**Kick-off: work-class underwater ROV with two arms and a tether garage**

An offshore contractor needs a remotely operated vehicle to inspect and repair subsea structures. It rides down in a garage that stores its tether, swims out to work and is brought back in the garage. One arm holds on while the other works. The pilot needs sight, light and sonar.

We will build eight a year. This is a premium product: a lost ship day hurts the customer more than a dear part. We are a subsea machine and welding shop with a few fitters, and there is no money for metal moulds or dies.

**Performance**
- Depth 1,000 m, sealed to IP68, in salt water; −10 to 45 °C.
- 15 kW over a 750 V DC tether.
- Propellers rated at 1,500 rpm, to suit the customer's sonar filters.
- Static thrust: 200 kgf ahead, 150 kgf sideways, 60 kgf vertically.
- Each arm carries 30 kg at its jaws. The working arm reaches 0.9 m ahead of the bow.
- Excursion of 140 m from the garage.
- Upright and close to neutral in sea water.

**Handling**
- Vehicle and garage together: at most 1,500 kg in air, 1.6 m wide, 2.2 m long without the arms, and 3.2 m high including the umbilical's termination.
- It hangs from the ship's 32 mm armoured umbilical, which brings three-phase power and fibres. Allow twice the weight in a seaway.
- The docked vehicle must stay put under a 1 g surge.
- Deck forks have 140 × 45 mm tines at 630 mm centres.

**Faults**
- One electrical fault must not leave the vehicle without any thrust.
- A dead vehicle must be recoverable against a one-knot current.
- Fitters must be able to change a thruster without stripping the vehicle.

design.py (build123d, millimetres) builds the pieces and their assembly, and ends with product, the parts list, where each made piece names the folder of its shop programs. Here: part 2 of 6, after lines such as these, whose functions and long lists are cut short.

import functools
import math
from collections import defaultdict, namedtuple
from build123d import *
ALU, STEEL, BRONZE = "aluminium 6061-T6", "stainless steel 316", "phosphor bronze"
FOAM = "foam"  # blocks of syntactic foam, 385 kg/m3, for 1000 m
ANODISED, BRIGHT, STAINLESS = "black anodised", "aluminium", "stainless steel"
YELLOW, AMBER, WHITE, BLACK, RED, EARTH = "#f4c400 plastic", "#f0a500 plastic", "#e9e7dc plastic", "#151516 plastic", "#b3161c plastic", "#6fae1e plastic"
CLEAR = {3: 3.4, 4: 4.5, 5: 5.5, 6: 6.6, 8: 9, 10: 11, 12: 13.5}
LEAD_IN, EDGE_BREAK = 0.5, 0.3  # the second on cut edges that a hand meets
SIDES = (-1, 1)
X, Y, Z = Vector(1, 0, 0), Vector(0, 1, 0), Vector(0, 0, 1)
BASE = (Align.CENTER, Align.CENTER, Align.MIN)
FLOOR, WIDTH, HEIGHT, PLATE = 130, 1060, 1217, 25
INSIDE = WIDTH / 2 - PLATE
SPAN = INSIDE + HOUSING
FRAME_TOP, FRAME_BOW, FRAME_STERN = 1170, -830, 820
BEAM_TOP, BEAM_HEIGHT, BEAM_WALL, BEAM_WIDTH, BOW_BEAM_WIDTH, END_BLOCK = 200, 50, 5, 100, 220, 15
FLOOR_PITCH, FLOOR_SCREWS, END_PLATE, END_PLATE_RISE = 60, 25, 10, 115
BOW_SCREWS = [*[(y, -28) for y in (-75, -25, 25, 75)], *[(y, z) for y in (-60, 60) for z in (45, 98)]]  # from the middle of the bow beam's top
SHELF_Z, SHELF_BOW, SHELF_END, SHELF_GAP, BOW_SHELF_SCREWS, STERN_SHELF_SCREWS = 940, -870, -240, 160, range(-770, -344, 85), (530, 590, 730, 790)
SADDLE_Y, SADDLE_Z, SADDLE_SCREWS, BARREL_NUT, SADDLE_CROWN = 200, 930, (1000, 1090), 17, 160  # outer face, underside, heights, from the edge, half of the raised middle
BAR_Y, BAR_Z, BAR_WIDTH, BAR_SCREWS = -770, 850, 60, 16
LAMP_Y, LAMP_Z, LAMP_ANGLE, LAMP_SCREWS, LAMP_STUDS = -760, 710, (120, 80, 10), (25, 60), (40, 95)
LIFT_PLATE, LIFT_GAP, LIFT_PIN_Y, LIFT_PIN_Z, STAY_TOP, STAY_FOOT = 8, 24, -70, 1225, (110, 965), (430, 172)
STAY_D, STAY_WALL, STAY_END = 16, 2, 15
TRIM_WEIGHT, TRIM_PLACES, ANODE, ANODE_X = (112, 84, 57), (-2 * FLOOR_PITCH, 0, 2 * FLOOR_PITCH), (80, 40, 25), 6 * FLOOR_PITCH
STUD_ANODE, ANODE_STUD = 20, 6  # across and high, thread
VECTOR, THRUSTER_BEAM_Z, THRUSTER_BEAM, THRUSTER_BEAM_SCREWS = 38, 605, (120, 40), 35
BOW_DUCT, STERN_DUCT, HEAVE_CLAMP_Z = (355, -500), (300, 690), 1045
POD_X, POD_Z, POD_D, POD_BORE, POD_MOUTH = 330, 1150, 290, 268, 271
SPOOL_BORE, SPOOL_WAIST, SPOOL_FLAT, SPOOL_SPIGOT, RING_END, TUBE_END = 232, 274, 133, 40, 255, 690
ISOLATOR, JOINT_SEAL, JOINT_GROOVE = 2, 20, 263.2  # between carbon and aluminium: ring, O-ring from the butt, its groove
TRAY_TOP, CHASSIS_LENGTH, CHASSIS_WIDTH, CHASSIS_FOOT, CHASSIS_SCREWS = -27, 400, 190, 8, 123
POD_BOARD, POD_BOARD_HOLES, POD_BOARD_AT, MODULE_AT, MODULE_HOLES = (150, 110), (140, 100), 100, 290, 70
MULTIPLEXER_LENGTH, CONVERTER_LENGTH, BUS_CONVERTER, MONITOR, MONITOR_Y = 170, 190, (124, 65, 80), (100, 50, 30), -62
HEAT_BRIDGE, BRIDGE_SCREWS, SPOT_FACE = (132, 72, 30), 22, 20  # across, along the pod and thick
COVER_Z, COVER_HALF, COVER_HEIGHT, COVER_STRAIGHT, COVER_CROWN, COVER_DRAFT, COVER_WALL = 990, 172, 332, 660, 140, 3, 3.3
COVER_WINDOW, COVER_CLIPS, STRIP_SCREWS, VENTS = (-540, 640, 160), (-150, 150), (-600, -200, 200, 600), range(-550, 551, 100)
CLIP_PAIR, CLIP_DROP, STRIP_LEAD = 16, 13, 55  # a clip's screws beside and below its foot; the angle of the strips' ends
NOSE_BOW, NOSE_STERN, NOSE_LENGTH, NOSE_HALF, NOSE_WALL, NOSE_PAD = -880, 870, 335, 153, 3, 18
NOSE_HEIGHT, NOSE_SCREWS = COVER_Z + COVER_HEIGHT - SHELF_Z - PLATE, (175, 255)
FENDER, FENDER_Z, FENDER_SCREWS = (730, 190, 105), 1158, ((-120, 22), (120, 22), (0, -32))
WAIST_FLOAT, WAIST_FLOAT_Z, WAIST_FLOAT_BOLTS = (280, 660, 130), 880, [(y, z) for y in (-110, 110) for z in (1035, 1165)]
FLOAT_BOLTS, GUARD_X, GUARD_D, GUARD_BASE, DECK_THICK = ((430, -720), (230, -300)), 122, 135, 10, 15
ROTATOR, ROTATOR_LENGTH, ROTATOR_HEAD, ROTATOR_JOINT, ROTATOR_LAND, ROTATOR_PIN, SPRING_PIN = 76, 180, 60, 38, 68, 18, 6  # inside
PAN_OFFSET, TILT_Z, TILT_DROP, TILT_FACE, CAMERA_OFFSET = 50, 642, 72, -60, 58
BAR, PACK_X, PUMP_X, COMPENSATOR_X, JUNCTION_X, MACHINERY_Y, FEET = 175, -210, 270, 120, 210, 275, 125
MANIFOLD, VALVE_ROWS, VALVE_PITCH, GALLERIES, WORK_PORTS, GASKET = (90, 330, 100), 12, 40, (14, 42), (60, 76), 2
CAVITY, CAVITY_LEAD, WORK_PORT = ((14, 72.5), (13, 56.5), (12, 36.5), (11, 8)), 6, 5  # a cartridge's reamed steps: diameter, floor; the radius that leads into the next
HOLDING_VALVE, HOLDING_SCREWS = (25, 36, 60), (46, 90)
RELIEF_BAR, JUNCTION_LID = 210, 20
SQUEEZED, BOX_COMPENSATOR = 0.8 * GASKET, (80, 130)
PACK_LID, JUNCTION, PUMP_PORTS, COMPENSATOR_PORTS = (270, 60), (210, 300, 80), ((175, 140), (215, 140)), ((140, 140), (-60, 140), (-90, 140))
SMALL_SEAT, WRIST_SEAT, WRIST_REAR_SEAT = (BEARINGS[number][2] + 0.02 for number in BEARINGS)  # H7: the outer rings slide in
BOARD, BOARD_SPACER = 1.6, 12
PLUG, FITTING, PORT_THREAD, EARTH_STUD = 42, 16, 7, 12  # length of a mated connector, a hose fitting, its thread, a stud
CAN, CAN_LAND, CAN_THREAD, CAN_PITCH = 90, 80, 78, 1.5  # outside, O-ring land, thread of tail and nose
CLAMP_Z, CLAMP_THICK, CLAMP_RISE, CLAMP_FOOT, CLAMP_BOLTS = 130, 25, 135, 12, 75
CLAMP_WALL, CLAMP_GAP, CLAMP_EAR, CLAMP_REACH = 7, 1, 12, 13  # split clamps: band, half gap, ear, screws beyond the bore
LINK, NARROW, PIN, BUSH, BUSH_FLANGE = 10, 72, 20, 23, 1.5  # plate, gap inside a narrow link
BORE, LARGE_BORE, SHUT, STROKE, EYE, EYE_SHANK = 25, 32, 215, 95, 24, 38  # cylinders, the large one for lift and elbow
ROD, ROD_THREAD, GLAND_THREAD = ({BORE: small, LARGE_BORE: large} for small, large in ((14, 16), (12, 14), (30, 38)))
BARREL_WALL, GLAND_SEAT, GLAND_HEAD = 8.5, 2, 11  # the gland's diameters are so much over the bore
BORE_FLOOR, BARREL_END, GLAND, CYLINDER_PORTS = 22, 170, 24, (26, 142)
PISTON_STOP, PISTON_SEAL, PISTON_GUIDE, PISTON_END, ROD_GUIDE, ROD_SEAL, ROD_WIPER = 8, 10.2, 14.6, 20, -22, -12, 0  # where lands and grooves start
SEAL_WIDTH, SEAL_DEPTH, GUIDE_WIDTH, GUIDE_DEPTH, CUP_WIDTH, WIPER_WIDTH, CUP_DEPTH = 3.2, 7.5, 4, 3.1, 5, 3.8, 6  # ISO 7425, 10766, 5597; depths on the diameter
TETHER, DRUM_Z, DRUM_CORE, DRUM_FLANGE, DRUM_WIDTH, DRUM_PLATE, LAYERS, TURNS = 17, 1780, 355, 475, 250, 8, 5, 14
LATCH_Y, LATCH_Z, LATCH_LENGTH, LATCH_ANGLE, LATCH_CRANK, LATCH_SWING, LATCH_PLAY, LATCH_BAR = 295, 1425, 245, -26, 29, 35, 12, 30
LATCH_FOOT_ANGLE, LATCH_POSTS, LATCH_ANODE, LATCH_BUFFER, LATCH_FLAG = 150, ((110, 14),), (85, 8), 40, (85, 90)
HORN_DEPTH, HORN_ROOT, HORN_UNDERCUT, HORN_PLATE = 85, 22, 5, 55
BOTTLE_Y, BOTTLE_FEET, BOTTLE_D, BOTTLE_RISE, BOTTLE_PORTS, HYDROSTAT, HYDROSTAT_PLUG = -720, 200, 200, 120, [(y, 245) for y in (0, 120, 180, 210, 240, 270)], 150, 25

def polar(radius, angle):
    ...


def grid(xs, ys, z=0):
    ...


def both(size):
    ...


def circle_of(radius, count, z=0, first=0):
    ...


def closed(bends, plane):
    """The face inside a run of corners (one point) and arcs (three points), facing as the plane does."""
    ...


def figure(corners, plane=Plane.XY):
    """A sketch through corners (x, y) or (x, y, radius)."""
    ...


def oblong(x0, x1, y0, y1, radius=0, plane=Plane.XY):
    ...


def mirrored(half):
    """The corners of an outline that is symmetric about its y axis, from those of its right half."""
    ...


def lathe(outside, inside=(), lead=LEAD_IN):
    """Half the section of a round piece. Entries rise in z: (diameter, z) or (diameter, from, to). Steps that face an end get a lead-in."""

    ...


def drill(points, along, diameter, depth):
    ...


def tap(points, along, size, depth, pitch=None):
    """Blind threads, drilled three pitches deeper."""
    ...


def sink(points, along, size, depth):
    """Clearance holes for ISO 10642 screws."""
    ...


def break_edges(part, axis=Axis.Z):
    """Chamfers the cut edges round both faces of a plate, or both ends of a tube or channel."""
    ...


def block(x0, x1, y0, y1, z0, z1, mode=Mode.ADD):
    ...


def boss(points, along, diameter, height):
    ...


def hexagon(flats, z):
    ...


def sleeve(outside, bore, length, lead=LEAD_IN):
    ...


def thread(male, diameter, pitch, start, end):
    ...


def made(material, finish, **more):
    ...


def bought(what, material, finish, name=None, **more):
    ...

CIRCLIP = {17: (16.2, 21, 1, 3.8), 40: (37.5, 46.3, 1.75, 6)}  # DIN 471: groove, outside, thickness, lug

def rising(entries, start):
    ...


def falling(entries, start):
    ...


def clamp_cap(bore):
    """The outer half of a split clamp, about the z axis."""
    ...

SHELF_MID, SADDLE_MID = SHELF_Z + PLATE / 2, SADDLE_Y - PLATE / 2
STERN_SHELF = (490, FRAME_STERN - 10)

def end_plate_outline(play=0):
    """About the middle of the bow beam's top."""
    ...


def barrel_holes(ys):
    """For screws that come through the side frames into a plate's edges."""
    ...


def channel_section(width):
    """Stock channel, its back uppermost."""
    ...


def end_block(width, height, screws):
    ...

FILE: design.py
@made(ALU, BRIGHT)
def make_bow_beam_end():
    """Spreads an arm's tilting moment over its housing and eight screws."""
    with BuildPart() as part:
        extrude(end_plate_outline(), amount=END_PLATE)
        drill([(y, z, 0) for y, z in BOW_SCREWS], Z, 8, END_PLATE)
    return part.part


@made(ALU, BRIGHT)
def make_thruster_beam_end():
    return end_block(*(size - 2 * BEAM_WALL for size in THRUSTER_BEAM), THRUSTER_BEAM_SCREWS)


BAR_ANODE = (120, BAR_WIDTH / 2, 0)


@made(ALU, BRIGHT)
def make_camera_bar():
    with BuildPart() as part:
        Box(2 * SPAN, BAR_WIDTH, PLATE)
        chamfer(part.edges().filter_by(Axis.X), EDGE_BREAK)
        for side in SIDES:
            tap(grid((side * SPAN,), both(BAR_SCREWS)), -side * X, 8, 17)
        drill(grid(both(40), (-BAR_WIDTH / 2,)), Y, CLEAR[8], BAR_WIDTH)
        tap([BAR_ANODE], -Y, ANODE_STUD, ANODE_STUD + 2)
    return part.part


@made("PP", WHITE)
def make_saddle():
    """Carries both pods, the lift frame and a vertical thruster. Drawn flat, y up."""
    with BuildPart() as part:
        extrude(figure(mirrored([(SPAN, SADDLE_Z), (SPAN, POD_Z), (SADDLE_CROWN, POD_Z, 6.5), (SADDLE_CROWN, FRAME_TOP)])), amount=PLATE)
        drill(grid(both(POD_X), (POD_Z,)), Z, POD_D, PLATE)
        drill(grid(both(170), (985,)), Z, 50, PLATE)  # cable ways
        drill(grid(both(CLAMP_BOLTS), (HEAVE_CLAMP_Z,)) + grid(both(STAY_TOP[0]), (STAY_TOP[1],)), Z, CLEAR[8], PLATE)
        drill(grid(both(POD_X), (SADDLE_Z,), PLATE / 2), Y, CLEAR[10], 80)
        barrel_holes(SADDLE_SCREWS)
        tap(grid(both(POD_X - CLIP_SCREW), (FRAME_TOP,), PLATE / 2), -Y, 6, 22)
    return part.part


@made("PP", WHITE)
def make_bow_shelf():
    with BuildPart() as part:
        half = [(SHELF_GAP, -740, 15), (SHELF_GAP, SHELF_BOW, 40), (SPAN, SHELF_BOW, 30), (SPAN, SHELF_END), (SHELF_GAP, SHELF_END, 15), (SHELF_GAP, -480, 15)]
        extrude(figure(mirrored(half)), amount=PLATE)
        drill([(side * x, y, 0) for side in SIDES for x, y in FLOAT_BOLTS] + grid(both(90), [NOSE_BOW + y for y in NOSE_SCREWS]), Z, CLEAR[8], PLATE)
        barrel_holes(BOW_SHELF_SCREWS)
    return part.part


@made("PP", WHITE)
def make_stern_shelf():
    with BuildPart() as part:
        extrude(oblong(*both(SPAN), *STERN_SHELF), amount=PLATE)
        for side in SIDES:
            extrude(oblong(side * POD_X - 120, side * POD_X + 120, 550, 750, 40), amount=PLATE, mode=Mode.SUBTRACT)
        drill(grid(both(90), [NOSE_STERN - y for y in NOSE_SCREWS]), Z, CLEAR[8], PLATE)
        barrel_holes(STERN_SHELF_SCREWS)
    return part.part


LIFT_END = SADDLE_Y - PLATE - LIFT_PLATE
GRIP_LEAN = 13  # the tether draws it aft
GRIP_WAY = Vector(0, *polar(1, 90 - GRIP_LEAN))
CATCH = Vector(LATCH_Y, LATCH_Z) + Vector(polar(LATCH_LENGTH, 180 - LATCH_ANGLE))  # y, z of the latch's bar


HORN_LEAN = HORN_UNDERCUT - LATCH_ANGLE  # its face leans past square to the latch's arm, so that a pull draws the latch shut
HORN_WAY, HORN_TOP = Vector(polar(1, 90 + HORN_LEAN)), FLOOR + HEIGHT


def horn_edge(z):
    """A point of the cheeks' edge behind the horn's plate."""
    point = CATCH + X * LATCH_PLAY + Vector(polar(LATCH_BUFFER / 2 + LIFT_PLATE, HORN_LEAN))
    return point + HORN_WAY * (z - point.Y) / HORN_WAY.Y


@made(STEEL, STAINLESS)
def make_lift_cheek():
    """Takes the tether's pull, and the garage's latch under its horn. Drawn flat: x aft, y up. The tether's pin lies ahead of the drum's axis, so that the winch draws the vehicle right home."""
    floor = HORN_TOP - HORN_DEPTH
    with BuildPart() as part:
        back = [(LIFT_END, FRAME_TOP + 5, 10), (SADDLE_Y - 2, 1205, 20), (SADDLE_Y - 2, 1245, 30), (SADDLE_Y + 25, 1285, 25), (150, HORN_TOP, 30)]
        hook = [(horn_edge(HORN_TOP).X, HORN_TOP), (horn_edge(floor).X, floor, HORN_ROOT), (LIFT_PIN_Y - 35, floor, 30)]
        extrude(figure([(-LIFT_END, 1010), (LIFT_END, 1010), *back, *hook, (-LIFT_END, 1125)]), amount=LIFT_PLATE)
        drill([(0, 1110, 0)], Z, 120, LIFT_PLATE)
        break_edges(part)
        drill([(LIFT_PIN_Y, LIFT_PIN_Z, 0)], Z, CLEAR[12], LIFT_PLATE)
        drill(WAIST_FLOAT_BOLTS, Z, 8, LIFT_PLATE)
    return part.part


@made(STEEL, STAINLESS)
def make_horn_plate():
    """Welded across both cheeks, it meets the latch's buffer."""
    with BuildPart() as part:
        extrude(oblong(*both(LIFT_GAP / 2 + LIFT_PLATE), -HORN_PLATE, 0, 4), amount=LIFT_PLATE)
    return part.part


@made(STEEL, STAINLESS)
def make_lift_end_plate():
    with BuildPart() as part:
        extrude(figure(mirrored([(132, 943, 10), (132, 1000, 20), (80, 1140, 15)])), amount=LIFT_PLATE)
        drill(grid(both(CLAMP_BOLTS), (HEAVE_CLAMP_Z,)) + grid(both(STAY_TOP[0]), (STAY_TOP[1],)), Z, CLEAR[8], LIFT_PLATE)
    return part.part


STAY_LENGTH = math.dist(STAY_TOP, STAY_FOOT)
STAY_FLAT = 2 * STAY_END + 10


@made(STEEL, STAINLESS)
def make_stay():
    """Tube along z, its ends pressed flush to the side at y = -STAY_D / 2."""
    width, start, end = math.pi * (STAY_D - STAY_WALL) / 2 + STAY_WALL, -STAY_END, STAY_LENGTH + STAY_END
    run = STAY_FLAT + 1.2 * STAY_D
    with BuildPart() as part:
        revolve(lathe([(STAY_D, start + run, end - run)], [(STAY_D - 2 * STAY_WALL, start + run, end - run)], 0), Axis.Z)
        for tip, way in ((start, 1), (end, -1)):
            with BuildSketch(Plane.XY.offset(tip + way * STAY_FLAT)) as flat, Locations((0, STAY_WALL - STAY_D / 2)):
                SlotOverall(width, 2 * STAY_WALL)
            with BuildSketch(Plane.XY.offset(tip + way * run)):
                Circle(STAY_D / 2)
            loft()
            extrude(Plane.XY.offset(tip + way * STAY_FLAT) * flat.sketch_local, amount=-way * STAY_FLAT)
        drill([(0, -STAY_D / 2, z) for z in (0, STAY_LENGTH)], Y, CLEAR[8], STAY_D)
        drill([(0, -STAY_D / 2, z) for z in (start + run + 8, end - run - 8)], Y, 4, STAY_D)  # lets it flood and drain
    return part.part


@bought(f"stainless cable grip with thimble for a {TETHER} mm tether, 20 kN", STEEL, STAINLESS, grams=600)
def make_tether_grip():
    with BuildPart() as part:
        revolve(lathe([(20, 15, 50), (28, 65, 110), (22, 125)], lead=0), Axis.Z)
        boss([(-LIFT_GAP / 2, 0, 0)], X, 44, LIFT_GAP)
        drill([(-LIFT_GAP / 2, 0, 0)], X, 12.2, LIFT_GAP)
    return part.part


@made(ALU, BRIGHT)
def make_lamp_bracket():
    """Stock angle; x away from the side frame, z down from its top."""
    reach, drop, wall = LAMP_ANGLE
    with BuildPart() as part:
        extrude(figure([(0, 0), (reach, 0), (reach, wall), (wall, wall), (wall, drop), (0, drop)], Plane.XZ), amount=25, both=True)
        drill([(0, 0, z) for z in LAMP_SCREWS], X, 8, wall)
        drill(grid(LAMP_STUDS, (0,)), Z, CLEAR[8], wall)
    return part.part


DOME_LAMP = "subsea halogen lamp 150 W 120 V with glass dome, 1000 m"


@bought(DOME_LAMP, ALU, ANODISED, grams=420, threads=[thread(True, 8, 1.25, 0, -22)])
def make_dome_lamp():
    with BuildPart() as part:
        revolve(lathe([(8, -22, 0), (50, 0, 40), (56, 40, 50)]), Axis.Z)
        boss([(0, 0, 20)], Y, 16, 45)
    return part.part


@bought(DOME_LAMP, "glass", "clear", grams=110)
def make_lamp_dome():
    with BuildPart() as part:
        revolve(figure([(22, 50), (22, 116, 21), (0, 116), (0, 112), (18, 112, 17), (18, 50)], Plane.XZ), Axis.Z)
    return part.part


@bought("subsea halogen flood lamp 150 W 120 V, 1000 m", ALU, ANODISED, grams=550, inside="chrome", threads=[thread(True, 8, 1.25, (0, 36, 0), (0, 58, 0))])
def make_flood_lamp():
    with BuildPart() as part:
        revolve(lathe([(16, -70, -50), (44, -50, 20), (62, 35, 65)], [(0, -70, 35), (30, 40), (52, 65)], 0), Axis.Z)
        boss([(0, 15, 0)], Y, 22, 21)
        boss([(0, 36, 0)], Y, 8, 22)
    return part.part


def bolted_slab(length, width, height):
    with BuildPart() as part:
        extrude(oblong(*both(length / 2), *both(width / 2), 8), amount=height)
        drill([(0, 0, 0)], Z, CLEAR[8], height)
    return part.part


@bought("painted lead trim weight 6 kg", "lead", "#6d7075 paint", grams=6000)
def make_trim_weight():
    return bolted_slab(*TRIM_WEIGHT)


@bought("zinc anode 0.5 kg", "zinc", "zinc", grams=550)
def make_anode():
    return bolted_slab(*ANODE)


def sensor_can(diameter, height):
    with BuildPart() as part:
        revolve(lathe([(diameter, 0, height), (18, height, height + 30)], lead=2), Axis.Z)
        drill([(0, 0, 0)], Z, 8, 14)
    return part.part


@bought("flux-gate compass with rate gyro in a 1000 m housing, 24 V", ALU, ANODISED, grams=1400, threads=[thread(False, 8, 1.25, 0, 14)])
def make_compass():
    return sensor_can(85, 130)


@bought("depth sensor 0.1 % in a 1000 m housing, 24 V", ALU, ANODISED, grams=600, threads=[thread(False, 8, 1.25, 0, 14)])
def make_depth_sensor():
    return sensor_can(55, 110)


# ---------------------------------------------------------------- pods: z along the axis, from the middle of the spool

SPOOL_END = SADDLE_Y + SPOOL_SPIGOT
SHELL_SCREWS, SHELL_SCREW_Z, POD_SEAL_Z = [Vector(point) for point in circle_of(1, 4)], SADDLE_Y + 12, SADDLE_Y + 29
POD_PLUGS, VACUUM_PORT, PLUG_FLAT = [(SPOOL_FLAT, y, 45 * k) for k in range(-3, 4) for y in both(18)], (0, 1 - SPOOL_WAIST / 2, 112.5), 150
BRIDGE_FIXINGS, BRIDGE_FACE = [(0, VACUUM_PORT[1], z) for z in both(BRIDGE_SCREWS)], HEAT_BRIDGE[2] - SPOOL_BORE / 2
POWER_PLUG, FIBRE_PLUG, SPOOL_ANODES = POD_PLUGS[6], POD_PLUGS[7], [Vector(*polar(SPOOL_WAIST / 2, -45), z) for z in both(90)]
MOUTH_END, CHASSIS_ANGLES = SADDLE_Y + 20, (45, 0, 270, 225)


@made(ALU, ANODISED)
def make_pod_spool():
    """Its flat carries the connectors; the saddles' screws go in 45 degrees beside it. Each spigot is stepped, so that its O-ring clears the shell's screw holes."""
    spigot, step = POD_BORE - 0.15, POD_MOUTH - 0.2
    half = [(POD_D, SADDLE_Y - 40, SADDLE_Y), (step, SADDLE_Y, MOUTH_END - 1), (spigot, MOUTH_END - 1, POD_SEAL_Z - 3), (POD_BORE - 8, POD_SEAL_Z - 3, POD_SEAL_Z + 3), (spigot, POD_SEAL_Z + 3, SPOOL_END)]
    with BuildPart() as part:
        revolve(lathe([*falling(half, 0), (SPOOL_WAIST, *both(SADDLE_Y - 40)), *half], [(SPOOL_BORE, *both(SPOOL_END))], 1), Axis.Z)
        extrude(oblong(-60, 60, *both(PLUG_FLAT), 0, Plane.YZ.offset(SPOOL_FLAT)), amount=10, mode=Mode.SUBTRACT)
        wall = (SPOOL_WAIST - SPOOL_BORE) / 2
        drill(POD_PLUGS, -X, 12, wall)
        drill([POWER_PLUG], -X, 16, wall)
        drill([VACUUM_PORT, *BRIDGE_FIXINGS], -Y, SPOT_FACE, 2)
        drill([VACUUM_PORT], Y, 8, wall)
        drill(BRIDGE_FIXINGS, Y, CLEAR[6], wall)
        down = Vector(polar(1, -45))
        tap([down * POD_D / 2 + Z * z for z in both(SADDLE_MID)], -down, 10, 17)
        tap(SPOOL_ANODES, -down, ANODE_STUD, ANODE_STUD + 1)
        for side in SIDES:
            tap([(*polar(CHASSIS_SCREWS, angle), side * SPOOL_END) for angle in CHASSIS_ANGLES], -side * Z, 5, 9)
            for way in SHELL_SCREWS:
                tap([way * step / 2 + Z * side * SHELL_SCREW_Z], -way, 6, 12)
    return part.part


@made(ALU, ANODISED)
def make_shell_ring():
    with BuildPart() as part:
        spigot = rising([(POD_BORE - 0.2, 0, JOINT_SEAL - 2), (JOINT_GROOVE, JOINT_SEAL - 2, JOINT_SEAL + 2), (POD_BORE - 0.2, JOINT_SEAL + 2, 30)], RING_END)
        revolve(lathe([(POD_D, SADDLE_Y, RING_END), *spigot], [(POD_MOUTH, SADDLE_Y, MOUTH_END), (POD_BORE, MOUTH_END + 4, RING_END - 5), (POD_BORE - 14, RING_END - 5, RING_END + 30)], 1), Axis.Z)
        for way in SHELL_SCREWS:
            sink([way * POD_D / 2 + Z * SHELL_SCREW_Z], -way, 6, 12)
    return part.part


@bought(f"filament-wound carbon-epoxy tube {POD_D} x {POD_BORE} with a glass ply in its bore, cut to {TUBE_END - RING_END - 2 * ISOLATOR}, for 1000 m", "carbon fibre", BLACK, grams=6450)
def make_shell_tube():
    ends = RING_END + ISOLATOR, TUBE_END - ISOLATOR
    with BuildPart() as part:
        revolve(lathe([(POD_D, *ends)], [(POD_BORE, *ends)], 1), Axis.Z)
    return part.part


@made("phenolic laminate", BLACK)
def make_isolating_ring():
    """Keeps the cut ends of the carbon fibres off the aluminium."""
    return sleeve(POD_D, POD_BORE + 0.2, ISOLATOR, 0)


@made(ALU, ANODISED)
def make_shell_dome():
    # A spherical cap with a thick rim, bonded into the tube
    rim, spigot, bore, crown, wall = POD_D / 2, (POD_BORE - 0.2) / 2, POD_BORE / 2 - 10, TUBE_END + 95, 10
    groove = [(radius, TUBE_END - JOINT_SEAL + z) for radius, z in ((spigot, 2), (JOINT_GROOVE / 2, 2), (JOINT_GROOVE / 2, -2), (spigot, -2))]
    with BuildPart() as part:
        with BuildSketch(Plane.XZ):
            with BuildLine():
                skin = TangentArc((20, crown), (rim, TUBE_END + 15), tangent=(1, 0))
                room = TangentArc((20, crown - wall), (bore, TUBE_END + 22), tangent=(1, 0))
                Polyline(skin @ 1, (rim, TUBE_END), (spigot, TUBE_END), *groove, (spigot, TUBE_END - 29), (spigot - 1, TUBE_END - 30), (bore, TUBE_END - 30), room @ 1)
                Polyline(skin @ 0, (0, crown), (0, crown - wall), room @ 0)
            make_face()
        revolve(axis=Axis.Z)
    return part.part


BOARD_TOP, TRAY_STUD = TRAY_TOP + BOARD_SPACER + BOARD, (MODULE_HOLES, TRAY_TOP, 176)
BOARD_POSTS = [(x, TRAY_TOP, POD_BOARD_AT + z) for x in both(POD_BOARD_HOLES[0] / 2) for z in both(POD_BOARD_HOLES[1] / 2)]
MODULE_FEET = [(x, TRAY_TOP, MODULE_AT) for x in both(MODULE_HOLES)]
CHASSIS_FEET = [(*polar(CHASSIS_SCREWS, angle - CHASSIS_ANGLES[0]), CHASSIS_FOOT) for angle in CHASSIS_ANGLES]
BUS_CONVERTER_FEET = [(x, BRIDGE_FACE, z) for x in both(BUS_CONVERTER[0] / 2 - 6) for z in both(20)]
MONITOR_FEET = grid(both(MONITOR[0] / 2 - 6), (MONITOR_Y,))
CHASSIS_SECTION = [(x, y + TRAY_TOP) for x, y in channel_section(CHASSIS_WIDTH)]


@made(ALU, BRIGHT)
def make_chassis_foot():
    """Screws to the spool's face at z = 0, and leads the heat into it."""
    radius = POD_BORE / 2 - 1
    with BuildPart() as part:
        Cylinder(radius, CHASSIS_FOOT, align=BASE)
        block(*both(radius), 12, radius, 0, CHASSIS_FOOT, Mode.SUBTRACT)
        sink(CHASSIS_FEET, -Z, 5, CHASSIS_FOOT)
        drill(MONITOR_FEET, Z, 5, CHASSIS_FOOT)
    return part.part


@made(ALU, BRIGHT)
def make_chassis():
    """Stock channel, welded to its foot."""
    with BuildPart() as part:
        extrude(figure(CHASSIS_SECTION, Plane.XY.offset(CHASSIS_FOOT)), amount=CHASSIS_LENGTH - CHASSIS_FOOT)
        drill(BOARD_POSTS, -Y, 3, BEAM_WALL)
        drill([*MODULE_FEET, TRAY_STUD], -Y, 5, BEAM_WALL)
    return part.part


@bought("leak and vacuum sensor with probe, 24 V, on an M5 stud", "acetal (POM)", BLACK, grams=25, threads=[thread(True, 5, 0.8, 0, -5)])
def make_leak_sensor():
    with BuildPart() as part:
        revolve(lathe([(5, -5, 0), (22, 0, 24)], lead=0), Axis.Z)
    return part.part


make_leak_sensor.travel = 10


@bought("hexagon spacer M3 x 12, male and female", "brass C360", "brass", grams=3, threads=[thread(True, 3, 0.5, 0, -5), thread(False, 3, 0.5, BOARD_SPACER, BOARD_SPACER - 6)])
def make_board_spacer():
    with BuildPart() as part:
        extrude(hexagon(5.5, 0), amount=BOARD_SPACER)
        boss([(0, 0, 0)], -Z, 3, 5)
        drill([(0, 0, BOARD_SPACER)], -Z, 3, 6)
    return part.part


make_board_spacer.travel = 45


def pod_board():
    with BuildPart() as part:
        Box(*POD_BOARD, BOARD, align=BASE)
        drill(grid(*(both(size / 2) for size in POD_BOARD_HOLES)), Z, 3.2, BOARD)
    return part.part


@made("FR4", "green plastic")
def make_control_board():
    return pod_board()


@made("FR4", "green plastic")
def make_fuse_board():
    return pod_board()


def chassis_module(length, height):
    with BuildPart() as part:
        block(*both(MODULE_HOLES + 10), 0, 3, *both(length / 2))
        block(*both(MODULE_HOLES - 10), 0, height, *both(length / 2))
        drill(grid(both(MODULE_HOLES), (0,)), Y, CLEAR[5], 3)
    return part.part


@bought("fibre multiplexer with two video, two RS-232 and one RS-485 channel, 24 V 12 W", ALU, BRIGHT, grams=900)
def make_multiplexer():
    return chassis_module(MULTIPLEXER_LENGTH, 55)


@bought("DC converter, 250 V to 15 V 1 A, isolated 24 V 10 A and isolated 120 V 3 A with a dimming input that is off at 0 V", ALU, ANODISED, grams=3800)
def make_converter():
    return chassis_module(CONVERTER_LENGTH, 85)


def flanged_box(size, rows):
    """A bought module that bears on z = 0."""
    width, height, length = size
    with BuildPart() as part:
        block(*both(width / 2), *both(height / 2), -4, 0)
        block(*both(width / 2 - 12), *both(height / 2), -length, 0)
        drill(grid(both(width / 2 - 6), rows), -Z, CLEAR[5], 4)
    return part.part


@bought("isolated DC bus converter, 750 V to 250 V, 9 kW, 15 kW peak, with soft start, current limit, inhibit input and cold plate", ALU, ANODISED, grams=1500)
def make_bus_converter():
    return flanged_box(BUS_CONVERTER, {z for *_, z in BUS_CONVERTER_FEET})


@made(ALU, BRIGHT)
def make_heat_bridge():
    """Leads the bus converter's heat into the spool's wetted waist, with thermal paste on both faces."""
    width, length, _ = HEAT_BRIDGE
    with BuildPart() as part:
        Cylinder(SPOOL_BORE / 2, length)
        block(*both(width / 2), -SPOOL_BORE, BRIDGE_FACE, *both(length), Mode.INTERSECT)
        tap(BUS_CONVERTER_FEET, -Y, 5, 9.5)
        tap([(0, -SPOOL_BORE / 2, z) for z in both(BRIDGE_SCREWS)], Y, 6, 17)
    return part.part


@bought("sealing cap screw M6 x 35, A4, with an O-ring under its head, 400 bar", STEEL, STAINLESS, grams=11, threads=[thread(True, 6, 1, -11, -35)])
def make_sealing_screw():
    with BuildPart() as part:
        revolve(lathe([(6, -35, 0), (13, 0, 6)], lead=0), Axis.Z)
        extrude(hexagon(5, 3), amount=3, mode=Mode.SUBTRACT)
    return part.part


make_sealing_screw.travel = 35


@bought("two-channel insulation monitor for floating DC to 300 V, 24 V 2 W, RS-485; it warns at 500 kohm, and its relay trips at 50 kohm", "PC V0", "#8c9094 plastic", grams=120)
def make_insulation_monitor():
    """Watches the pod's 250 V and 120 V, from the chassis foot's inner face."""
    return flanged_box(MONITOR, (0,))


# ---------------------------------------------------------------- covers and floats

SLOPE = math.tan(math.radians(COVER_DRAFT))
CROWN_CENTRE = Vector(COVER_HALF - (COVER_HEIGHT - COVER_CROWN) * SLOPE - COVER_CROWN * math.hypot(1, SLOPE), COVER_HEIGHT - COVER_CROWN)
VENT_WAY, CASTING_FOAM = Vector(polar(1, 68)), "composite syntactic casting foam for 1000 m: fibre-epoxy macrospheres in epoxy resin with glass microspheres, 450 kg/m3"


def cover_body(wall, below=0):
    """The cover's outside, or what lies a wall inside it."""
    foot, top = COVER_HALF - wall * math.hypot(1, SLOPE), COVER_HEIGHT - wall
    half = [(foot + below * SLOPE, -below), (foot - top * SLOPE, top, COVER_CROWN - wall)]
    with BuildPart() as part:
        extrude(figure(mirrored(half), Plane.XZ), amount=COVER_STRAIGHT, both=True)
        for side in SIDES:
            end = Plane(origin=(0, side * COVER_STRAIGHT, 0), x_dir=side * X, z_dir=-side * Y)
            revolve(figure([(0, -below), *half, (0, top)], end), Axis(end.origin, Z), 180)
    return part.part


def cover_vents(depth):
    vent = CROWN_CENTRE + VENT_WAY * (COVER_CROWN + 1)
    for side in SIDES:
        drill(grid((side * vent.X,), VENTS, vent.Y), (-side * VENT_WAY.X, 0, -VENT_WAY.Y), 14, depth)


@made("ASA", YELLOW)
def make_pod_cover():
    with BuildPart() as part:
        add(cover_body(0))
        add(cover_body(COVER_WALL), mode=Mode.SUBTRACT)
        start, end, top = COVER_WINDOW
        extrude(figure([(start, -1), (end, -1), (end, top, 20), (start, top, 20)], Plane.YZ), amount=COVER_HALF + 1, both=True, mode=Mode.SUBTRACT)
        drill(grid((0,), STRIP_SCREWS, COVER_HEIGHT), -Z, CLEAR[6], COVER_WALL)
        cover_vents(8)
    return part.part


@bought(f"{CASTING_FOAM}, 17 l", FOAM, YELLOW, grams=7780)
def make_cover_filling():
    # Poured into the cover's crown over a former that stands for the pod
    axis, radius, end = POD_Z - COVER_Z, POD_D / 2 + 3, TUBE_END + 105
    with BuildPart() as part:
        add(cover_body(COVER_WALL))
        block(*both(COVER_HALF), *both(2 * COVER_STRAIGHT), 0, axis + 2, Mode.SUBTRACT)
        revolve(figure([(0, -end), (radius, -end, 110), (radius, end, 110), (0, end)], Plane.XY.offset(axis)), Axis((0, 0, axis), Y), mode=Mode.SUBTRACT)
        drill(grid((0,), STRIP_SCREWS, COVER_HEIGHT), -Z, 24, 50)
        cover_vents(50)
    return part.part


STRIP_SECTION = mirrored([(28, 0), (28, 6), (20, 6), (20, PLATE)])


@made("HDPE", WHITE)
def make_rubbing_strip():
    """Its ends slope, to run under the garage's roof pads."""
    with BuildPart() as part:
        extrude(figure(STRIP_SECTION, Plane.XZ), amount=COVER_STRAIGHT, both=True)
        extrude(figure(mirrored([(COVER_STRAIGHT, 0), (COVER_STRAIGHT - PLATE * math.tan(math.radians(STRIP_LEAD)), PLATE)]), Plane.YZ), amount=30, both=True, mode=Mode.INTERSECT)
        sink(grid((0,), STRIP_SCREWS, PLATE), -Z, 6, PLATE)
    return part.part


CLIP_SCREW, CLIP_FOOT = INSIDE + PLATE / 2 - POD_X, FRAME_TOP - COVER_Z


def clip_body(foot_end):
    """A solid gusset that overhangs the cover's crown and is bonded to it, so that the cover's lift can't push it aside."""
    foot, top, skirt = CLIP_FOOT, CLIP_FOOT + 62, COVER_HALF + 0.1
    extrude(figure([(foot_end, foot), (foot_end, foot + 8), (180, foot + 8), (178, foot + 30, 30), (162, top, 3), (140, top), (140, foot)], Plane.XZ), amount=14, both=True)
    extrude(figure([(0, 0), (skirt, 0), (skirt - COVER_HEIGHT * SLOPE, COVER_HEIGHT, COVER_CROWN + 0.1), (0, COVER_HEIGHT)], Plane.XZ), amount=30, both=True, mode=Mode.SUBTRACT)


CLIP_FACE, CLIP_INSERT = INSIDE - POD_X, 7


@made("PA12", BLACK)
def make_cover_clip():
    """Outboard: it sits on the side frame, and its tab is screwed to the frame's inner face."""
    with BuildPart() as part:
        block(150, CLIP_FACE, *both(CLIP_PAIR + 8), CLIP_FOOT - CLIP_DROP - 7, CLIP_FOOT)
        clip_body(190)
        drill(grid((CLIP_FACE,), both(CLIP_PAIR), CLIP_FOOT - CLIP_DROP), -X, CLIP_INSERT, 20)
    return part.part


@made("PA12", BLACK)
def make_inner_clip():
    # Inboard, on a saddle
    with BuildPart() as part:
        clip_body(200)
        drill([(CLIP_SCREW, 0, CLIP_FOOT)], Z, CLEAR[6], 8)
    return part.part


@bought("INSERT M6x8", "brass C360", "brass")
def make_clip_insert():
    with BuildPart() as part:
        revolve(lathe([(CLIP_INSERT, -8, 0)], [(6, -8, 0)], 0), Axis.Z)
    return part.part


make_clip_insert.travel = 8


def bow_float(thickness):
    """Lies on one wing of the bow shelf; turned over, it suits the other."""
    with BuildPart() as part:
        extrude(oblong(SHELF_GAP, INSIDE - 1, SHELF_BOW + 12, SHELF_END, 36), amount=thickness)
        drill([(x, y, 0) for x, y in FLOAT_BOLTS], Z, CLEAR[8], thickness)
    return part.part


@made(FOAM, YELLOW)
def make_upper_float():
    return bow_float(COVER_Z - SHELF_Z - PLATE)


@made(FOAM, YELLOW)
def make_lower_float():
    return bow_float(45)


@made(FOAM, YELLOW)
def make_side_float():
    with BuildPart() as part:
        Box(45, 255, 72, align=BASE)
    return part.part


@made(FOAM, BLACK)
def make_waist_float():
    # One on each lift cheek, between and under the pods
    with BuildPart() as part:
        Box(*WAIST_FLOAT, align=BASE)
        drill([(y, z - WAIST_FLOAT_Z) for y, z in WAIST_FLOAT_BOLTS], Z, 10, WAIST_FLOAT[2])
    return part.part


def nose_outline(inset, plane):
    """Seen from the side: x back from the face, y up."""
    return figure([(inset, inset, 90 - inset), (NOSE_LENGTH, inset), (NOSE_LENGTH, NOSE_HEIGHT - inset), (inset, NOSE_HEIGHT - inset, 70 - inset)], plane)


FENDER_POINTS = [(x, 0, FENDER_Z + z - SHELF_Z - PLATE) for x, z in FENDER_SCREWS]
DECK_Y = 215
DECK_SCREWS = grid((0,), (DECK_Y - 45, DECK_Y + 45), NOSE_HEIGHT)
NOSE_FEET = grid(both(90), NOSE_SCREWS)
SKIN_PADS = ((NOSE_FEET, Z), (DECK_SCREWS, -Z), (FENDER_POINTS, Y))


def nose_body(wall):
    """A centre float's outside, or what lies a wall inside it: its face at y = 0, its underside at z = 0."""
    with BuildPart() as body:
        extrude(nose_outline(wall, Plane.YZ), amount=NOSE_HALF - wall, both=True)
        fillet([e for e in body.edges() if abs(e.center().X) > 1 and e.center().Y < NOSE_LENGTH - 1], 25 - wall)
    return body.part


@made("PA12", YELLOW)
def make_float_skin():
    """The tough skin of a centre float, open at the back."""
    with BuildPart() as part:
        add(nose_body(0))
        add(nose_body(NOSE_WALL), mode=Mode.SUBTRACT)
        for points, way in SKIN_PADS:
            boss(points, way, 26, NOSE_PAD)
            drill(points, way, 9, NOSE_PAD)
    return part.part


@bought("INSERT M8x12", "brass C360", "brass")
def make_threaded_insert():
    with BuildPart() as part:
        revolve(lathe([(9, -12, 0)], [(8, -12, 0)], 0), Axis.Z)
    return part.part


make_threaded_insert.travel = 12


@bought(f"{CASTING_FOAM}, 34 l", FOAM, YELLOW, grams=15200)
def make_float_filling():
    """Poured into the skin, with the screw holes plugged."""
    with BuildPart() as part:
        add(nose_body(NOSE_WALL))
        for points, way in SKIN_PADS:
            drill(points, way, 26, NOSE_PAD)
    return part.part


FENDER_SECTION = [(y, side * z) for side in SIDES for y, z in ((0, FENDER[1] / 2), (35 - FENDER[2], FENDER[1] / 2), (-FENDER[2], FENDER[1] / 2 - 35))[::side]]


@made("HDPE", "#26282c plastic")
def make_fender():
    """Its back at y = 0."""
    length, _, depth = FENDER
    with BuildPart() as part:
        extrude(figure(FENDER_SECTION, Plane.YZ), amount=length / 2, both=True)
        points = [(x, -depth, z) for x, z in FENDER_SCREWS]
        drill(points, Y, CLEAR[8], depth)
        drill(points, Y, 22, depth - 34)
    return part.part

GUARD_FEET = [(x + dx, 0, 0) for x in both(GUARD_X) for dx in both(48)]


@made("HDPE", WHITE)
def make_sensor_deck():
    with BuildPart() as part:
        extrude(oblong(*both(GUARD_X + 75), -75, 75, 40), amount=DECK_THICK)
        drill(grid((0,), both(45)), Z, CLEAR[8], DECK_THICK)
        sink(grid(both(GUARD_X), (0,)), Z, 8, DECK_THICK)
        drill(GUARD_FEET, Z, 6, DECK_THICK)
    return part.part


@made("PA12", WHITE)
def make_sensor_guard():
    with BuildPart() as part:
        revolve(lathe([(GUARD_D, 0, GUARD_BASE)], [(78, 0, GUARD_BASE)], 0), Axis.Z)
        revolve(lathe([(GUARD_D, 62, 74)], [(108, 62, 74)], 2), Axis.Z)
        with PolarLocations(GUARD_D / 2 - 7, 4, 45):
            Box(10, 22, 66, align=BASE)
        drill(grid(both(48), (0,)), Z, CLEAR[6], GUARD_BASE)
    return part.part


def deck_sensor():
    with BuildPart() as part:
        revolve(lathe([(74, 0, 62), (60, 70)], lead=0), Axis.Z)
        boss([(0, 0, 26)], Y, 14, 50)
        drill([(0, 0, 0)], Z, 8, 14)
    return part.part


@bought("scanning sonar head, 24 V, 1000 m", ALU, BLACK, grams=650, threads=[thread(False, 8, 1.25, 0, 14)])
def make_sonar():
    return deck_sensor()


@bought("acoustic tracking transponder, 24 V, 1000 m", ALU, "#2f62b5 plastic", grams=600, threads=[thread(False, 8, 1.25, 0, 14)])
def make_transponder():
    return deck_sensor()


# ---------------------------------------------------------------- pan and tilt: two like rotators, z along the output from the head's face

ROTATOR_BEARINGS, GEARMOTOR_SCREWS = (-43, -19), circle_of(26, 4, -ROTATOR_HEAD, 45)
ROTATOR_CLAMP, ROTATOR_PORT, ROTATOR_PLUG = ROTATOR / 2 + CLAMP_REACH, (0, 23, -ROTATOR_LENGTH), (0, -24, -ROTATOR_LENGTH)
CAN_SCREWS, CAN_SCREW_Z, ROTATOR_SEAL_Z = [Vector(point) for point in circle_of(1, 4)], -ROTATOR_JOINT - 6.5, -ROTATOR_JOINT - 16.5
MOTOR_SOCKET = (0, -26.5, -ROTATOR_HEAD - 16)


@made(ALU, ANODISED)
def make_rotator_head():
    """Its spigot is stepped, so that the O-ring clears the can's screw holes."""
    land = ROTATOR_LAND - 0.1
    spigot = [(land + 2, 0, 11.5), (land, 11.5, 14.5), (ROTATOR_LAND - 4.8, 14.5, 18.5), (land, 18.5, ROTATOR_HEAD - ROTATOR_JOINT)]
    rear, front = ROTATOR_BEARINGS
    with BuildPart() as part:
        revolve(lathe([*falling(spigot, -ROTATOR_JOINT), (ROTATOR, -ROTATOR_JOINT, 0)], [(SMALL_SEAT, -ROTATOR_HEAD, rear + 10), (29, rear + 10, front), (SMALL_SEAT, front, 0)]), Axis.Z)
        tap(GEARMOTOR_SCREWS, Z, 4, 8)
        for way in CAN_SCREWS:
            tap([way * (land / 2 + 1) + Z * CAN_SCREW_Z], -way, 4, 9)
    return part.part


@made(ALU, ANODISED)
def make_rotator_can():
    """Slides on without turning, with its connector fitted and the motor's lead plugged in."""
    socket = [(ROTATOR_LAND + 2, 0, 11.5), (ROTATOR_LAND, 14, 24), (64, 24, ROTATOR_LENGTH - ROTATOR_JOINT - 8)]
    with BuildPart() as part:
        revolve(lathe([(ROTATOR, -ROTATOR_LENGTH, -ROTATOR_JOINT)], [(0, -ROTATOR_LENGTH, 8 - ROTATOR_LENGTH), *falling(socket, -ROTATOR_JOINT)]), Axis.Z)
        drill([ROTATOR_PLUG], Z, 12, 8)
        drill([ROTATOR_PORT], Z, 8, 8)
        for way in CAN_SCREWS:
            sink([way * ROTATOR / 2 + Z * CAN_SCREW_Z], -way, 4, 5)
    return part.part


@made(STEEL, STAINLESS)
def make_rotator_shaft():
    rear, front = ROTATOR_BEARINGS
    with BuildPart() as part:
        journal, groove = 17.01, CIRCLIP[17][0]
        behind = [(journal, 2 - ROTATOR_HEAD, rear - 1.1), (groove, rear - 1.1, rear), (journal, rear, rear + 10.2)]
        ahead = [(journal, front, front + 10), (groove, front + 10, front + 11.1), (journal, front + 11.1, 1)]
        revolve(lathe([*behind, (22, rear + 10.2, front), *ahead, (15.97, 1, 30)]), Axis.Z)
        drill([(0, 0, 2 - ROTATOR_HEAD)], Z, 10.2, 18)
        extrude(hexagon(10, 2 - ROTATOR_HEAD), amount=14, mode=Mode.SUBTRACT)
        drill([(0, -10, ROTATOR_PIN)], Y, SPRING_PIN, 20)
    return part.part


GEARMOTOR = "DC motor 24 V 30 W, 42 mm, geared 1000:1 to 35 N m, with holding brake 0.1 N m 24 V 0.25 A, output potentiometer and keyed socket"


@bought(GEARMOTOR, "steel C45", "zinc steel", grams=780)
def make_gearmotor():
    with BuildPart() as part:
        revolve(lathe([(42, -165, -ROTATOR_HEAD - 6), (62, -ROTATOR_HEAD - 6, -ROTATOR_HEAD), (34.9, -ROTATOR_HEAD, 3 - ROTATOR_HEAD)], lead=0), Axis.Z)
        drill([(0, 0, -ROTATOR_HEAD)], Z, 24, 3)
        drill([(0, 0, -ROTATOR_HEAD)], -Z, 10.1, 20)
        drill(GEARMOTOR_SCREWS, -Z, CLEAR[4], 6)
        block(-8, 8, MOTOR_SOCKET[1] - 3, -19, MOTOR_SOCKET[2], -ROTATOR_HEAD - 6)
    return part.part


@bought(GEARMOTOR, STEEL, STAINLESS, grams=22)
def make_gearmotor_output():
    with BuildPart() as part:
        boss([(0, 0, -ROTATOR_HEAD - 20)], Z, 10, 21)
        extrude(hexagon(9.9, 1 - ROTATOR_HEAD), amount=14)
    return part.part


@made(ALU, ANODISED)
def make_rotator_cap():
    return clamp_cap(ROTATOR)


def rotator_saddle(half):
    extrude(figure(mirrored([*half, (ROTATOR_CLAMP + 7, -CLAMP_GAP)])), amount=CLAMP_THICK / 2, both=True)
    Cylinder(ROTATOR / 2, CLAMP_THICK, mode=Mode.SUBTRACT)
    tap(grid(both(ROTATOR_CLAMP), (-CLAMP_GAP,)), -Y, 6, 13)


@made(ALU, BRIGHT)
def make_pan_saddle():
    with BuildPart() as part:
        rotator_saddle([(ROTATOR_CLAMP + 7, -PAN_OFFSET)])
        tap(grid(both(40), (-PAN_OFFSET,)), Y, 8, 17)
    return part.part


@made(ALU, ANODISED)
def make_tilt_saddle():
    with BuildPart() as part:
        rotator_saddle([(20, -TILT_DROP, 3), (20, -54, 10), (ROTATOR_CLAMP + 7, -26, 8)])
        drill([(0, -TILT_DROP, 0)], Y, 16, 29)
        drill([(0, ROTATOR_PIN - 2 - TILT_DROP, -CLAMP_THICK / 2)], Z, SPRING_PIN, CLAMP_THICK)
    return part.part


@made(ALU, ANODISED)
def make_camera_yoke():
    """z along the cameras, x along the tilt axis."""
    half, seat = ROTATOR_CLAMP + 7, CAMERA_OFFSET - CLAMP_GAP
    with BuildPart() as part:
        Box(2 * half, 2 * seat, CLAMP_THICK)
        drill(grid((0,), both(CAMERA_OFFSET), -CLAMP_THICK / 2), Z, ROTATOR, CLAMP_THICK)
        for side in SIDES:
            tap(grid(both(ROTATOR_CLAMP), (side * seat,)), -side * Y, 6, 13)
        drill([(half, 0, 0)], -X, 16, 29)
        drill([(half + 2 - ROTATOR_PIN, 0, -CLAMP_THICK / 2)], Z, SPRING_PIN, CLAMP_THICK)
    return part.part


CAMERA = "subsea colour zoom camera 76 mm, 24 V 6 W, 1000 m"


@bought(CAMERA, ALU, ANODISED, grams=1150)
def make_camera():
    with BuildPart() as part:
        revolve(lathe([(18, -95, -70), (ROTATOR, -70, 95), (30, 95, 102)], lead=1), Axis.Z)
    return part.part


@bought(CAMERA, STEEL, "chrome", grams=150)
def make_camera_bezel():
    with BuildPart() as part:
        revolve(lathe([(ROTATOR + 2, 95, 110)], [(44, 95, 99), (64, 110)], 1), Axis.Z)
    return part.part


# ---------------------------------------------------------------- valve pack, pump and junction box

VALVE_YS = [VALVE_PITCH * (k - 2.5) for k in range(6)]
VALVES = grid(both(VALVE_ROWS), VALVE_YS, MANIFOLD[2])
PACK_SCREWS = grid(both(MANIFOLD[0] / 2 - 7.5), (9 - PACK_LID[0] / 2, 0, PACK_LID[0] / 2 - 9))
JUNCTION_SCREWS = grid(both(JUNCTION[0] / 2 - 7.5), [(JUNCTION[1] / 2 - 25) * k / 2 for k in range(-2, 3)]) + grid(both(32.5), both(JUNCTION[1] / 2 - 8.5))
JUNCTION_PLUGS = grid((-70, -35, 0, 35), (JUNCTION[1] / 2,), 50)  # power and fibre for starboard, then for port
TETHER_GLAND, JUNCTION_PORT, JUNCTION_EARTH = (68, JUNCTION[1] / 2, 50), (-JUNCTION[0] / 2, 60, 50), (60, 0, 20)


def raised(points, z):
    return [(x, y, z) for x, y, _ in points]


@made(ALU, ANODISED)
def make_manifold():
    """Pressure and return galleries run between two rows of stepped cavities; each has two work ports in the side, under its holding valve.
    A cavity narrows just under each port, so that no seal touches a port on its way in."""
    width, length, height = MANIFOLD
    leads = []
    for (above, floor), (below, _) in zip(CAVITY, CAVITY[1:]):
        angle = math.degrees(math.acos(1 - (above - below) / 2 / CAVITY_LEAD))
        leads.append([Vector(above / 2 - CAVITY_LEAD, floor) + Vector(polar(CAVITY_LEAD, -angle * k / 2)) for k in range(3)])
    (mouth, _), *_, (tip, floor) = CAVITY
    with BuildPart() as cavity:
        revolve(closed([[Vector(0, height)], [Vector(mouth / 2, height)], *leads, [Vector(tip / 2, floor)], [Vector(0, floor)]], Plane.XZ), Axis.Z)
    with BuildPart() as part:
        Box(width, length, height, align=BASE)
        with Locations(*raised(VALVES, 0)):
            add(cavity.part, mode=Mode.SUBTRACT)
        drill(VALVES, -Z, 16 - CAN_PITCH, 16)
        drill(VALVES, -Z, 16, 12)
        for side in SIDES:
            ends = [(0, side * length / 2, z) for z in GALLERIES]
            drill(ends, -side * Y, 16 - CAN_PITCH, length / 2)
            drill(ends, -side * Y, 16, 12)
            drill([(side * width / 2, y, z) for y in VALVE_YS for z in WORK_PORTS], -side * X, WORK_PORT, width / 2 - VALVE_ROWS)
            tap([(side * width / 2, y, z) for y in VALVE_YS for z in HOLDING_SCREWS], -side * X, 5, 12)
        tap(raised(PACK_SCREWS, height), -Z, 6, 11)
        tap(grid(both(FLOOR_PITCH / 2), both(FEET)), Z, 8, 13)
    return part.part


@bought("4/3 solenoid cartridge valve M16 x 1.5 with a seal between each two ports and RS-485 driver, 24 V 0.6 A, 210 bar", "steel C45", "blackened steel", grams=190, threads=[thread(True, 16, CAN_PITCH, 0, -10)])
def make_solenoid_valve():
    """Each land of its stem carries an O-ring between back-up rings."""
    (top, _), (upper, _), (middle, _), (lower, floor) = CAVITY
    lands = ((lower, 25, 31), (middle, 48, 53.5), (upper, 64, 69.5), (top, 79.5, MANIFOLD[2] - 10))
    stem, z = [], floor + 2
    for diameter, start, end in lands:
        stem, z = [*stem, (lower - 3, z, start), (diameter - 0.04, start, end)], end
    with BuildPart() as part:
        revolve(lathe([*rising(stem, -MANIFOLD[2]), (16, -10, 0), (22, 0, 42), (10, 42, 48)], lead=0), Axis.Z)
    return part.part


HOLDING_PORTS, HOLDING_BOLTS = (grid((0,), heights, HOLDING_VALVE[0]) for heights in (WORK_PORTS, HOLDING_SCREWS))


@bought(f"flanged dual counterbalance valve with port reliefs at {RELIEF_BAR} bar and flow regulators set from 0.3 to 1.5 l/min, face seals, ports M8 x 1", ALU, ANODISED, grams=170,
        threads=[thread(False, 8, 1, port, (*port[:2], HOLDING_VALVE[0] - 9)) for port in HOLDING_PORTS])
def make_holding_valve():
    """Holds a function's load, lets it give way to a knock, and sets its speed. Its back at z = 0; y is the manifold's height."""
    thickness, width, height = HOLDING_VALVE
    middle = sum(WORK_PORTS) / 2
    with BuildPart() as part:
        block(*both(width / 2), middle - height / 2, middle + height / 2, 0, thickness)
        drill(HOLDING_PORTS, -Z, 8, 9)
        drill(HOLDING_PORTS, -Z, 4, thickness)
        drill(HOLDING_BOLTS, -Z, CLEAR[5], thickness)
    return part.part


def gallery_end(length, bore):
    with BuildPart() as part:
        revolve(lathe([(16, -10, 0), (13, 0, length)], [(bore, -10, length)] if bore else (), 0), Axis.Z)
        extrude(hexagon(22, 0), amount=6)
        if bore:
            drill([(0, 0, 0)], Z, bore, 6)
    return part.part


@bought("hose fitting M16 x 1.5 with bonded seal, 250 bar", STEEL, STAINLESS, grams=45, threads=[thread(True, 16, CAN_PITCH, 0, -10)])
def make_supply_fitting():
    return gallery_end(28, 8)


@bought("sealing plug M16 x 1.5 with bonded seal", STEEL, STAINLESS, grams=35, threads=[thread(True, 16, CAN_PITCH, 0, -10)])
def make_gallery_plug():
    return gallery_end(6, 0)


make_solenoid_valve.travel, make_supply_fitting.travel, make_gallery_plug.travel = MANIFOLD[2] - 9, 10, 10


def lid_room(width, length):
    return oblong(*both(width / 2 - 15), *both(length / 2 - 17), 11)


def gasket(width, length, screws):
    with BuildPart() as part:
        extrude(oblong(*both(width / 2), *both(length / 2), 6), amount=GASKET)
        extrude(lid_room(width, length), amount=GASKET, mode=Mode.SUBTRACT)
        drill(screws, Z, CLEAR[6], GASKET)
    return part.part


@made("rubber NBR", "black rubber")
def make_valve_gasket():
    return gasket(MANIFOLD[0], PACK_LID[0], PACK_SCREWS)


@made(ALU, ANODISED)
def make_valve_lid():
    length, height = PACK_LID
    with BuildPart() as part:
        extrude(oblong(*both(MANIFOLD[0] / 2), *both(length / 2), 6), amount=height)
        extrude(lid_room(MANIFOLD[0], length), amount=height - 8, mode=Mode.SUBTRACT)
        drill(PACK_SCREWS, Z, CLEAR[6], height)
        drill([(0, -80, height)], -Z, 12, 8)
        drill([(0, 80, height)], -Z, 8, 8)
    return part.part


def footed_can(outside, rise, feet, ports):
    """A bought unit that lies along y on two tapped feet, with ports that stand up from its axis."""
    with BuildPart() as part:
        revolve(Plane(origin=(0, 0, rise), x_dir=X, z_dir=Y) * lathe(outside, lead=3), Axis((0, 0, rise), Y))
        for y in {y for _, y, _ in feet}:
            block(-45, 45, y - 15, y + 15, 0, rise - 25)
        for y, top in ports:
            boss([(0, y, rise)], Z, 18, top - rise)
        drill(feet, Z, 8, 16)
    return part.part


def tapped_feet(feet):
    return [thread(False, 8, 1.25, foot, (*foot[:2], 16)) for foot in feet]


PUMP_FEET, COMPENSATOR_FEET, BOTTLE_SCREWS = grid(both(FLOOR_PITCH / 2), both(FEET)), grid((0,), both(FEET)), grid((0,), both(BOTTLE_FEET))


@bought(f"subsea hydraulic power unit: oil-filled brushless motor 250 V 2.2 kW with driver and isolated 24 V run input, pressure-compensated pump 6 l/min at {BAR} bar, relief valve and filter", ALU, ANODISED, grams=17000, threads=tapped_feet(PUMP_FEET))
def make_power_unit():
    return footed_can([(18, -215, -190), (130, -190, 150), (90, 150, 240)], 72, PUMP_FEET, PUMP_PORTS)


@bought("rolling-diaphragm oil reservoir and compensator, 2.5 l", "acetal (POM)", BLACK, grams=4200, threads=tapped_feet(COMPENSATOR_FEET))
def make_compensator():
    return footed_can([(110, -165, 165), (18, 165, 190)], 62, COMPENSATOR_FEET, COMPENSATOR_PORTS)


BOX_OUTLETS = circle_of(25, 4, BOX_COMPENSATOR[1], 45)


@bought("sprung oil compensator 0.4 l, 0.5 bar above the sea, with four hose tails and fill valve", "acetal (POM)", BLACK, grams=900, threads=[thread(False, 8, 1.25, 0, 14)])
def make_box_compensator():
    """Keeps the oil in junction box, valve lid and both rotators at the sea's pressure."""
    diameter, height = BOX_COMPENSATOR
    with BuildPart() as part:
        revolve(lathe([(diameter, 0, height)], lead=2), Axis.Z)
        boss(BOX_OUTLETS, Z, 9, FITTING)
        drill([(0, 0, 0)], Z, 8, 14)
    return part.part


@made(ALU, ANODISED)
def make_junction_box():
    width, length, height = JUNCTION
    with BuildPart() as part:
        extrude(oblong(*both(width / 2), *both(length / 2), 6), amount=height)
        extrude(Pos(0, 0, 20) * lid_room(width, length), amount=height, mode=Mode.SUBTRACT)
        tap(raised(JUNCTION_SCREWS, height), -Z, 6, 14)
        tap(grid(both(1.5 * FLOOR_PITCH), both(FEET)), Z, 8, 13)
        tap([*grid((0,), both(70), 20), JUNCTION_EARTH], -Z, 5, 9)
        drill([JUNCTION_PORT], X, 8, 15)
        drill(JUNCTION_PLUGS, -Y, 12, 17)
        drill([TETHER_GLAND, *JUNCTION_PLUGS[::2]], -Y, 16, 17)
    return part.part


@made("rubber NBR", "black rubber")
def make_junction_gasket():
    return gasket(*JUNCTION[:2], JUNCTION_SCREWS)


@made("acrylic", "clear")
def make_junction_lid():
    with BuildPart() as part:
        extrude(oblong(*both(JUNCTION[0] / 2), *both(JUNCTION[1] / 2), 6), amount=JUNCTION_LID)
        drill(JUNCTION_SCREWS, Z, CLEAR[6], JUNCTION_LID)
    return part.part


@bought("fused terminal block, 12 ways, 1000 V 41 A, with a pressure-tolerant 20 A 1000 V DC fuse in each pole of two outlets, and fibre splice tray", "PA6", "#d9822b plastic", grams=320)
def make_terminal_block():
    with BuildPart() as part:
        block(-25, 25, -80, 80, 0, 3)
        block(-25, 25, -60, 60, 0, 38)
        drill(grid((0,), both(70)), Z, CLEAR[5], 3)
    return part.part


@bought(f"tether penetrator M16 x 1.5 with face seal for a {TETHER} mm cable, 1000 m", STEEL, STAINLESS, grams=240, threads=[thread(True, 16, CAN_PITCH, 0, -14)])
def make_tether_penetrator():
    with BuildPart() as part:
        revolve(lathe([(16, -14, 0), (30, 0, 35), (24, 55)], lead=0), Axis.Z)
    return part.part


make_tether_penetrator.travel = 15

# ---------------------------------------------------------------- hydraulic cylinder: z along it from the foot's pin, ports toward +y

ROD_END, PISTON_KEY = SHUT - EYE_SHANK, 8
GLAND_SEAL, GLAND_GROOVE, BACK_UP, BACK_UP_CUT = -21, (3.2, 2.8), 1.4, 1  # the O-ring's middle; its groove's depth on the diameter and its room; the back-up ring's width and cut
BACK_UP_START = GLAND_SEAL + GLAND_GROOVE[1] / 2


def port_flat(bore):
    return bore / 2 + BARREL_WALL - 1


def cylinder_bore(bore, floor, port, mouth):
    """From its floor to the face that the gland bears on; the small bore is reamed, short of its floor.
    The front port opens into the gland's wider seat, and a taper beyond it leads the piston's seal in."""
    seat, screw = bore + GLAND_SEAT, GLAND_THREAD[bore]
    socket = rising([(seat + 1.5, -15, -15), (screw + 0.4, -15, -12), (screw, -12, 0)], mouth)
    return [(bore - 0.3 * (bore == BORE), floor, floor + 1), (bore, floor + 1, port - 6.3), (seat, port - 4, mouth - 17), *socket]


def gland_thread(bore, mouth):
    return [thread(False, GLAND_THREAD[bore], CAN_PITCH, mouth, mouth - 12)]


def barrel(bore):
    outside, flat = bore + 2 * BARREL_WALL, port_flat(bore)
    with BuildPart() as part:
        revolve(lathe([(outside, -17, BARREL_END)], [(0, -17, BORE_FLOOR), *cylinder_bore(bore, BORE_FLOOR, CYLINDER_PORTS[1], BARREL_END)]), Axis.Z)
        for side in SIDES:
            block(*sorted((side * EYE / 2, side * outside)), *both(outside), -17, 17, Mode.SUBTRACT)
        block(*both(outside), flat, outside, -17, BARREL_END, Mode.SUBTRACT)
        drill([(-EYE / 2, 0, 0)], X, PIN + 0.05, EYE)
        drill([(0, flat, z) for z in CYLINDER_PORTS], -Y, 8, BARREL_WALL + 1)
    return part.part


@made(ALU, BRIGHT, threads=gland_thread(BORE, BARREL_END))
def make_cylinder_barrel():
    return barrel(BORE)


@made(ALU, BRIGHT, threads=gland_thread(LARGE_BORE, BARREL_END))
def make_large_barrel():
    return barrel(LARGE_BORE)


def gland(bore):
    """Closes a cylinder or a wrist; its head bears at z = 0. The rod runs in a guide ring, a cup seal and a wiper.
    The spigot's groove takes an O-ring and, on the side away from the oil, a back-up ring."""
    seat, screw, rod = bore + GLAND_SEAT, GLAND_THREAD[bore], ROD[bore]
    land, clear, groove = seat - 0.08, rod + 0.3, (BACK_UP_START - GLAND_GROOVE[1], BACK_UP_START + BACK_UP)
    with BuildPart() as part:
        spigot = [(land, -GLAND, groove[0]), (seat - GLAND_GROOVE[0], *groove), (land, groove[1], -11.5)]
        outside = [*spigot, (screw, -11.5, -3), (screw - 2.4, -3, 0), (bore + GLAND_HEAD - 0.05, 0, 5)]
        inside, z = [], -GLAND
        for diameter, start, width in ((rod + GUIDE_DEPTH, ROD_GUIDE, GUIDE_WIDTH), (rod + CUP_DEPTH, ROD_SEAL, CUP_WIDTH), (rod + CUP_DEPTH, ROD_WIPER, WIPER_WIDTH)):
            inside, z = [*inside, (clear, z, start), (diameter, start, start + width)], start + width
        revolve(lathe(outside, [*inside, (clear, z, 5)]), Axis.Z)
        drill(grid(both(seat / 2), (0,), 5), -Z, 3.5, 3)  # for a pin spanner
    return part.part


def gland_spigot(bore):
    return [thread(True, GLAND_THREAD[bore], CAN_PITCH, -3, -11.5)]


@made(ALU, BRIGHT, threads=gland_spigot(BORE))
def make_gland():
    return gland(BORE)


@made(ALU, BRIGHT, threads=gland_spigot(LARGE_BORE))
def make_large_gland():
    return gland(LARGE_BORE)


@made(BRONZE, "bronze", threads=gland_spigot(BORE))
def make_jaw_gland():
    """Bronze, as it screws into stainless steel."""
    return gland(BORE)


@functools.cache
def back_up_ring(seat):
    root = seat - GLAND_GROOVE[0]

    @bought(f"scarf-cut PTFE back-up ring, ISO 3601-4, {root:g} x {seat} x {BACK_UP}, 400 bar", "PTFE", WHITE, f"Back-up ring {seat}", grams=0.4, flexible=True)
    def make_back_up_ring():
        """Shuts the gap behind a gland's O-ring."""
        with BuildPart() as part:
            revolve(lathe([(seat, 0, BACK_UP)], [(root, 0, BACK_UP)], 0), Axis.Z)
            block(0, seat, *both(BACK_UP_CUT / 2), 0, BACK_UP, Mode.SUBTRACT)  # its ends lap on a scarf; the cut is drawn square
        return part.part

    return make_back_up_ring


@functools.cache
def piston_seal(bore):
    @bought(f"polyurethane piston seal with energiser, ISO 7425-1, {bore} x {bore - SEAL_DEPTH} x {SEAL_WIDTH}, 400 bar", "TPU", BLACK, f"Piston seal {bore}", grams=1)
    def make_piston_seal():
        return sleeve(bore + 0.5, bore - SEAL_DEPTH - 0.4, SEAL_WIDTH - 0.2, 0)

    return make_piston_seal
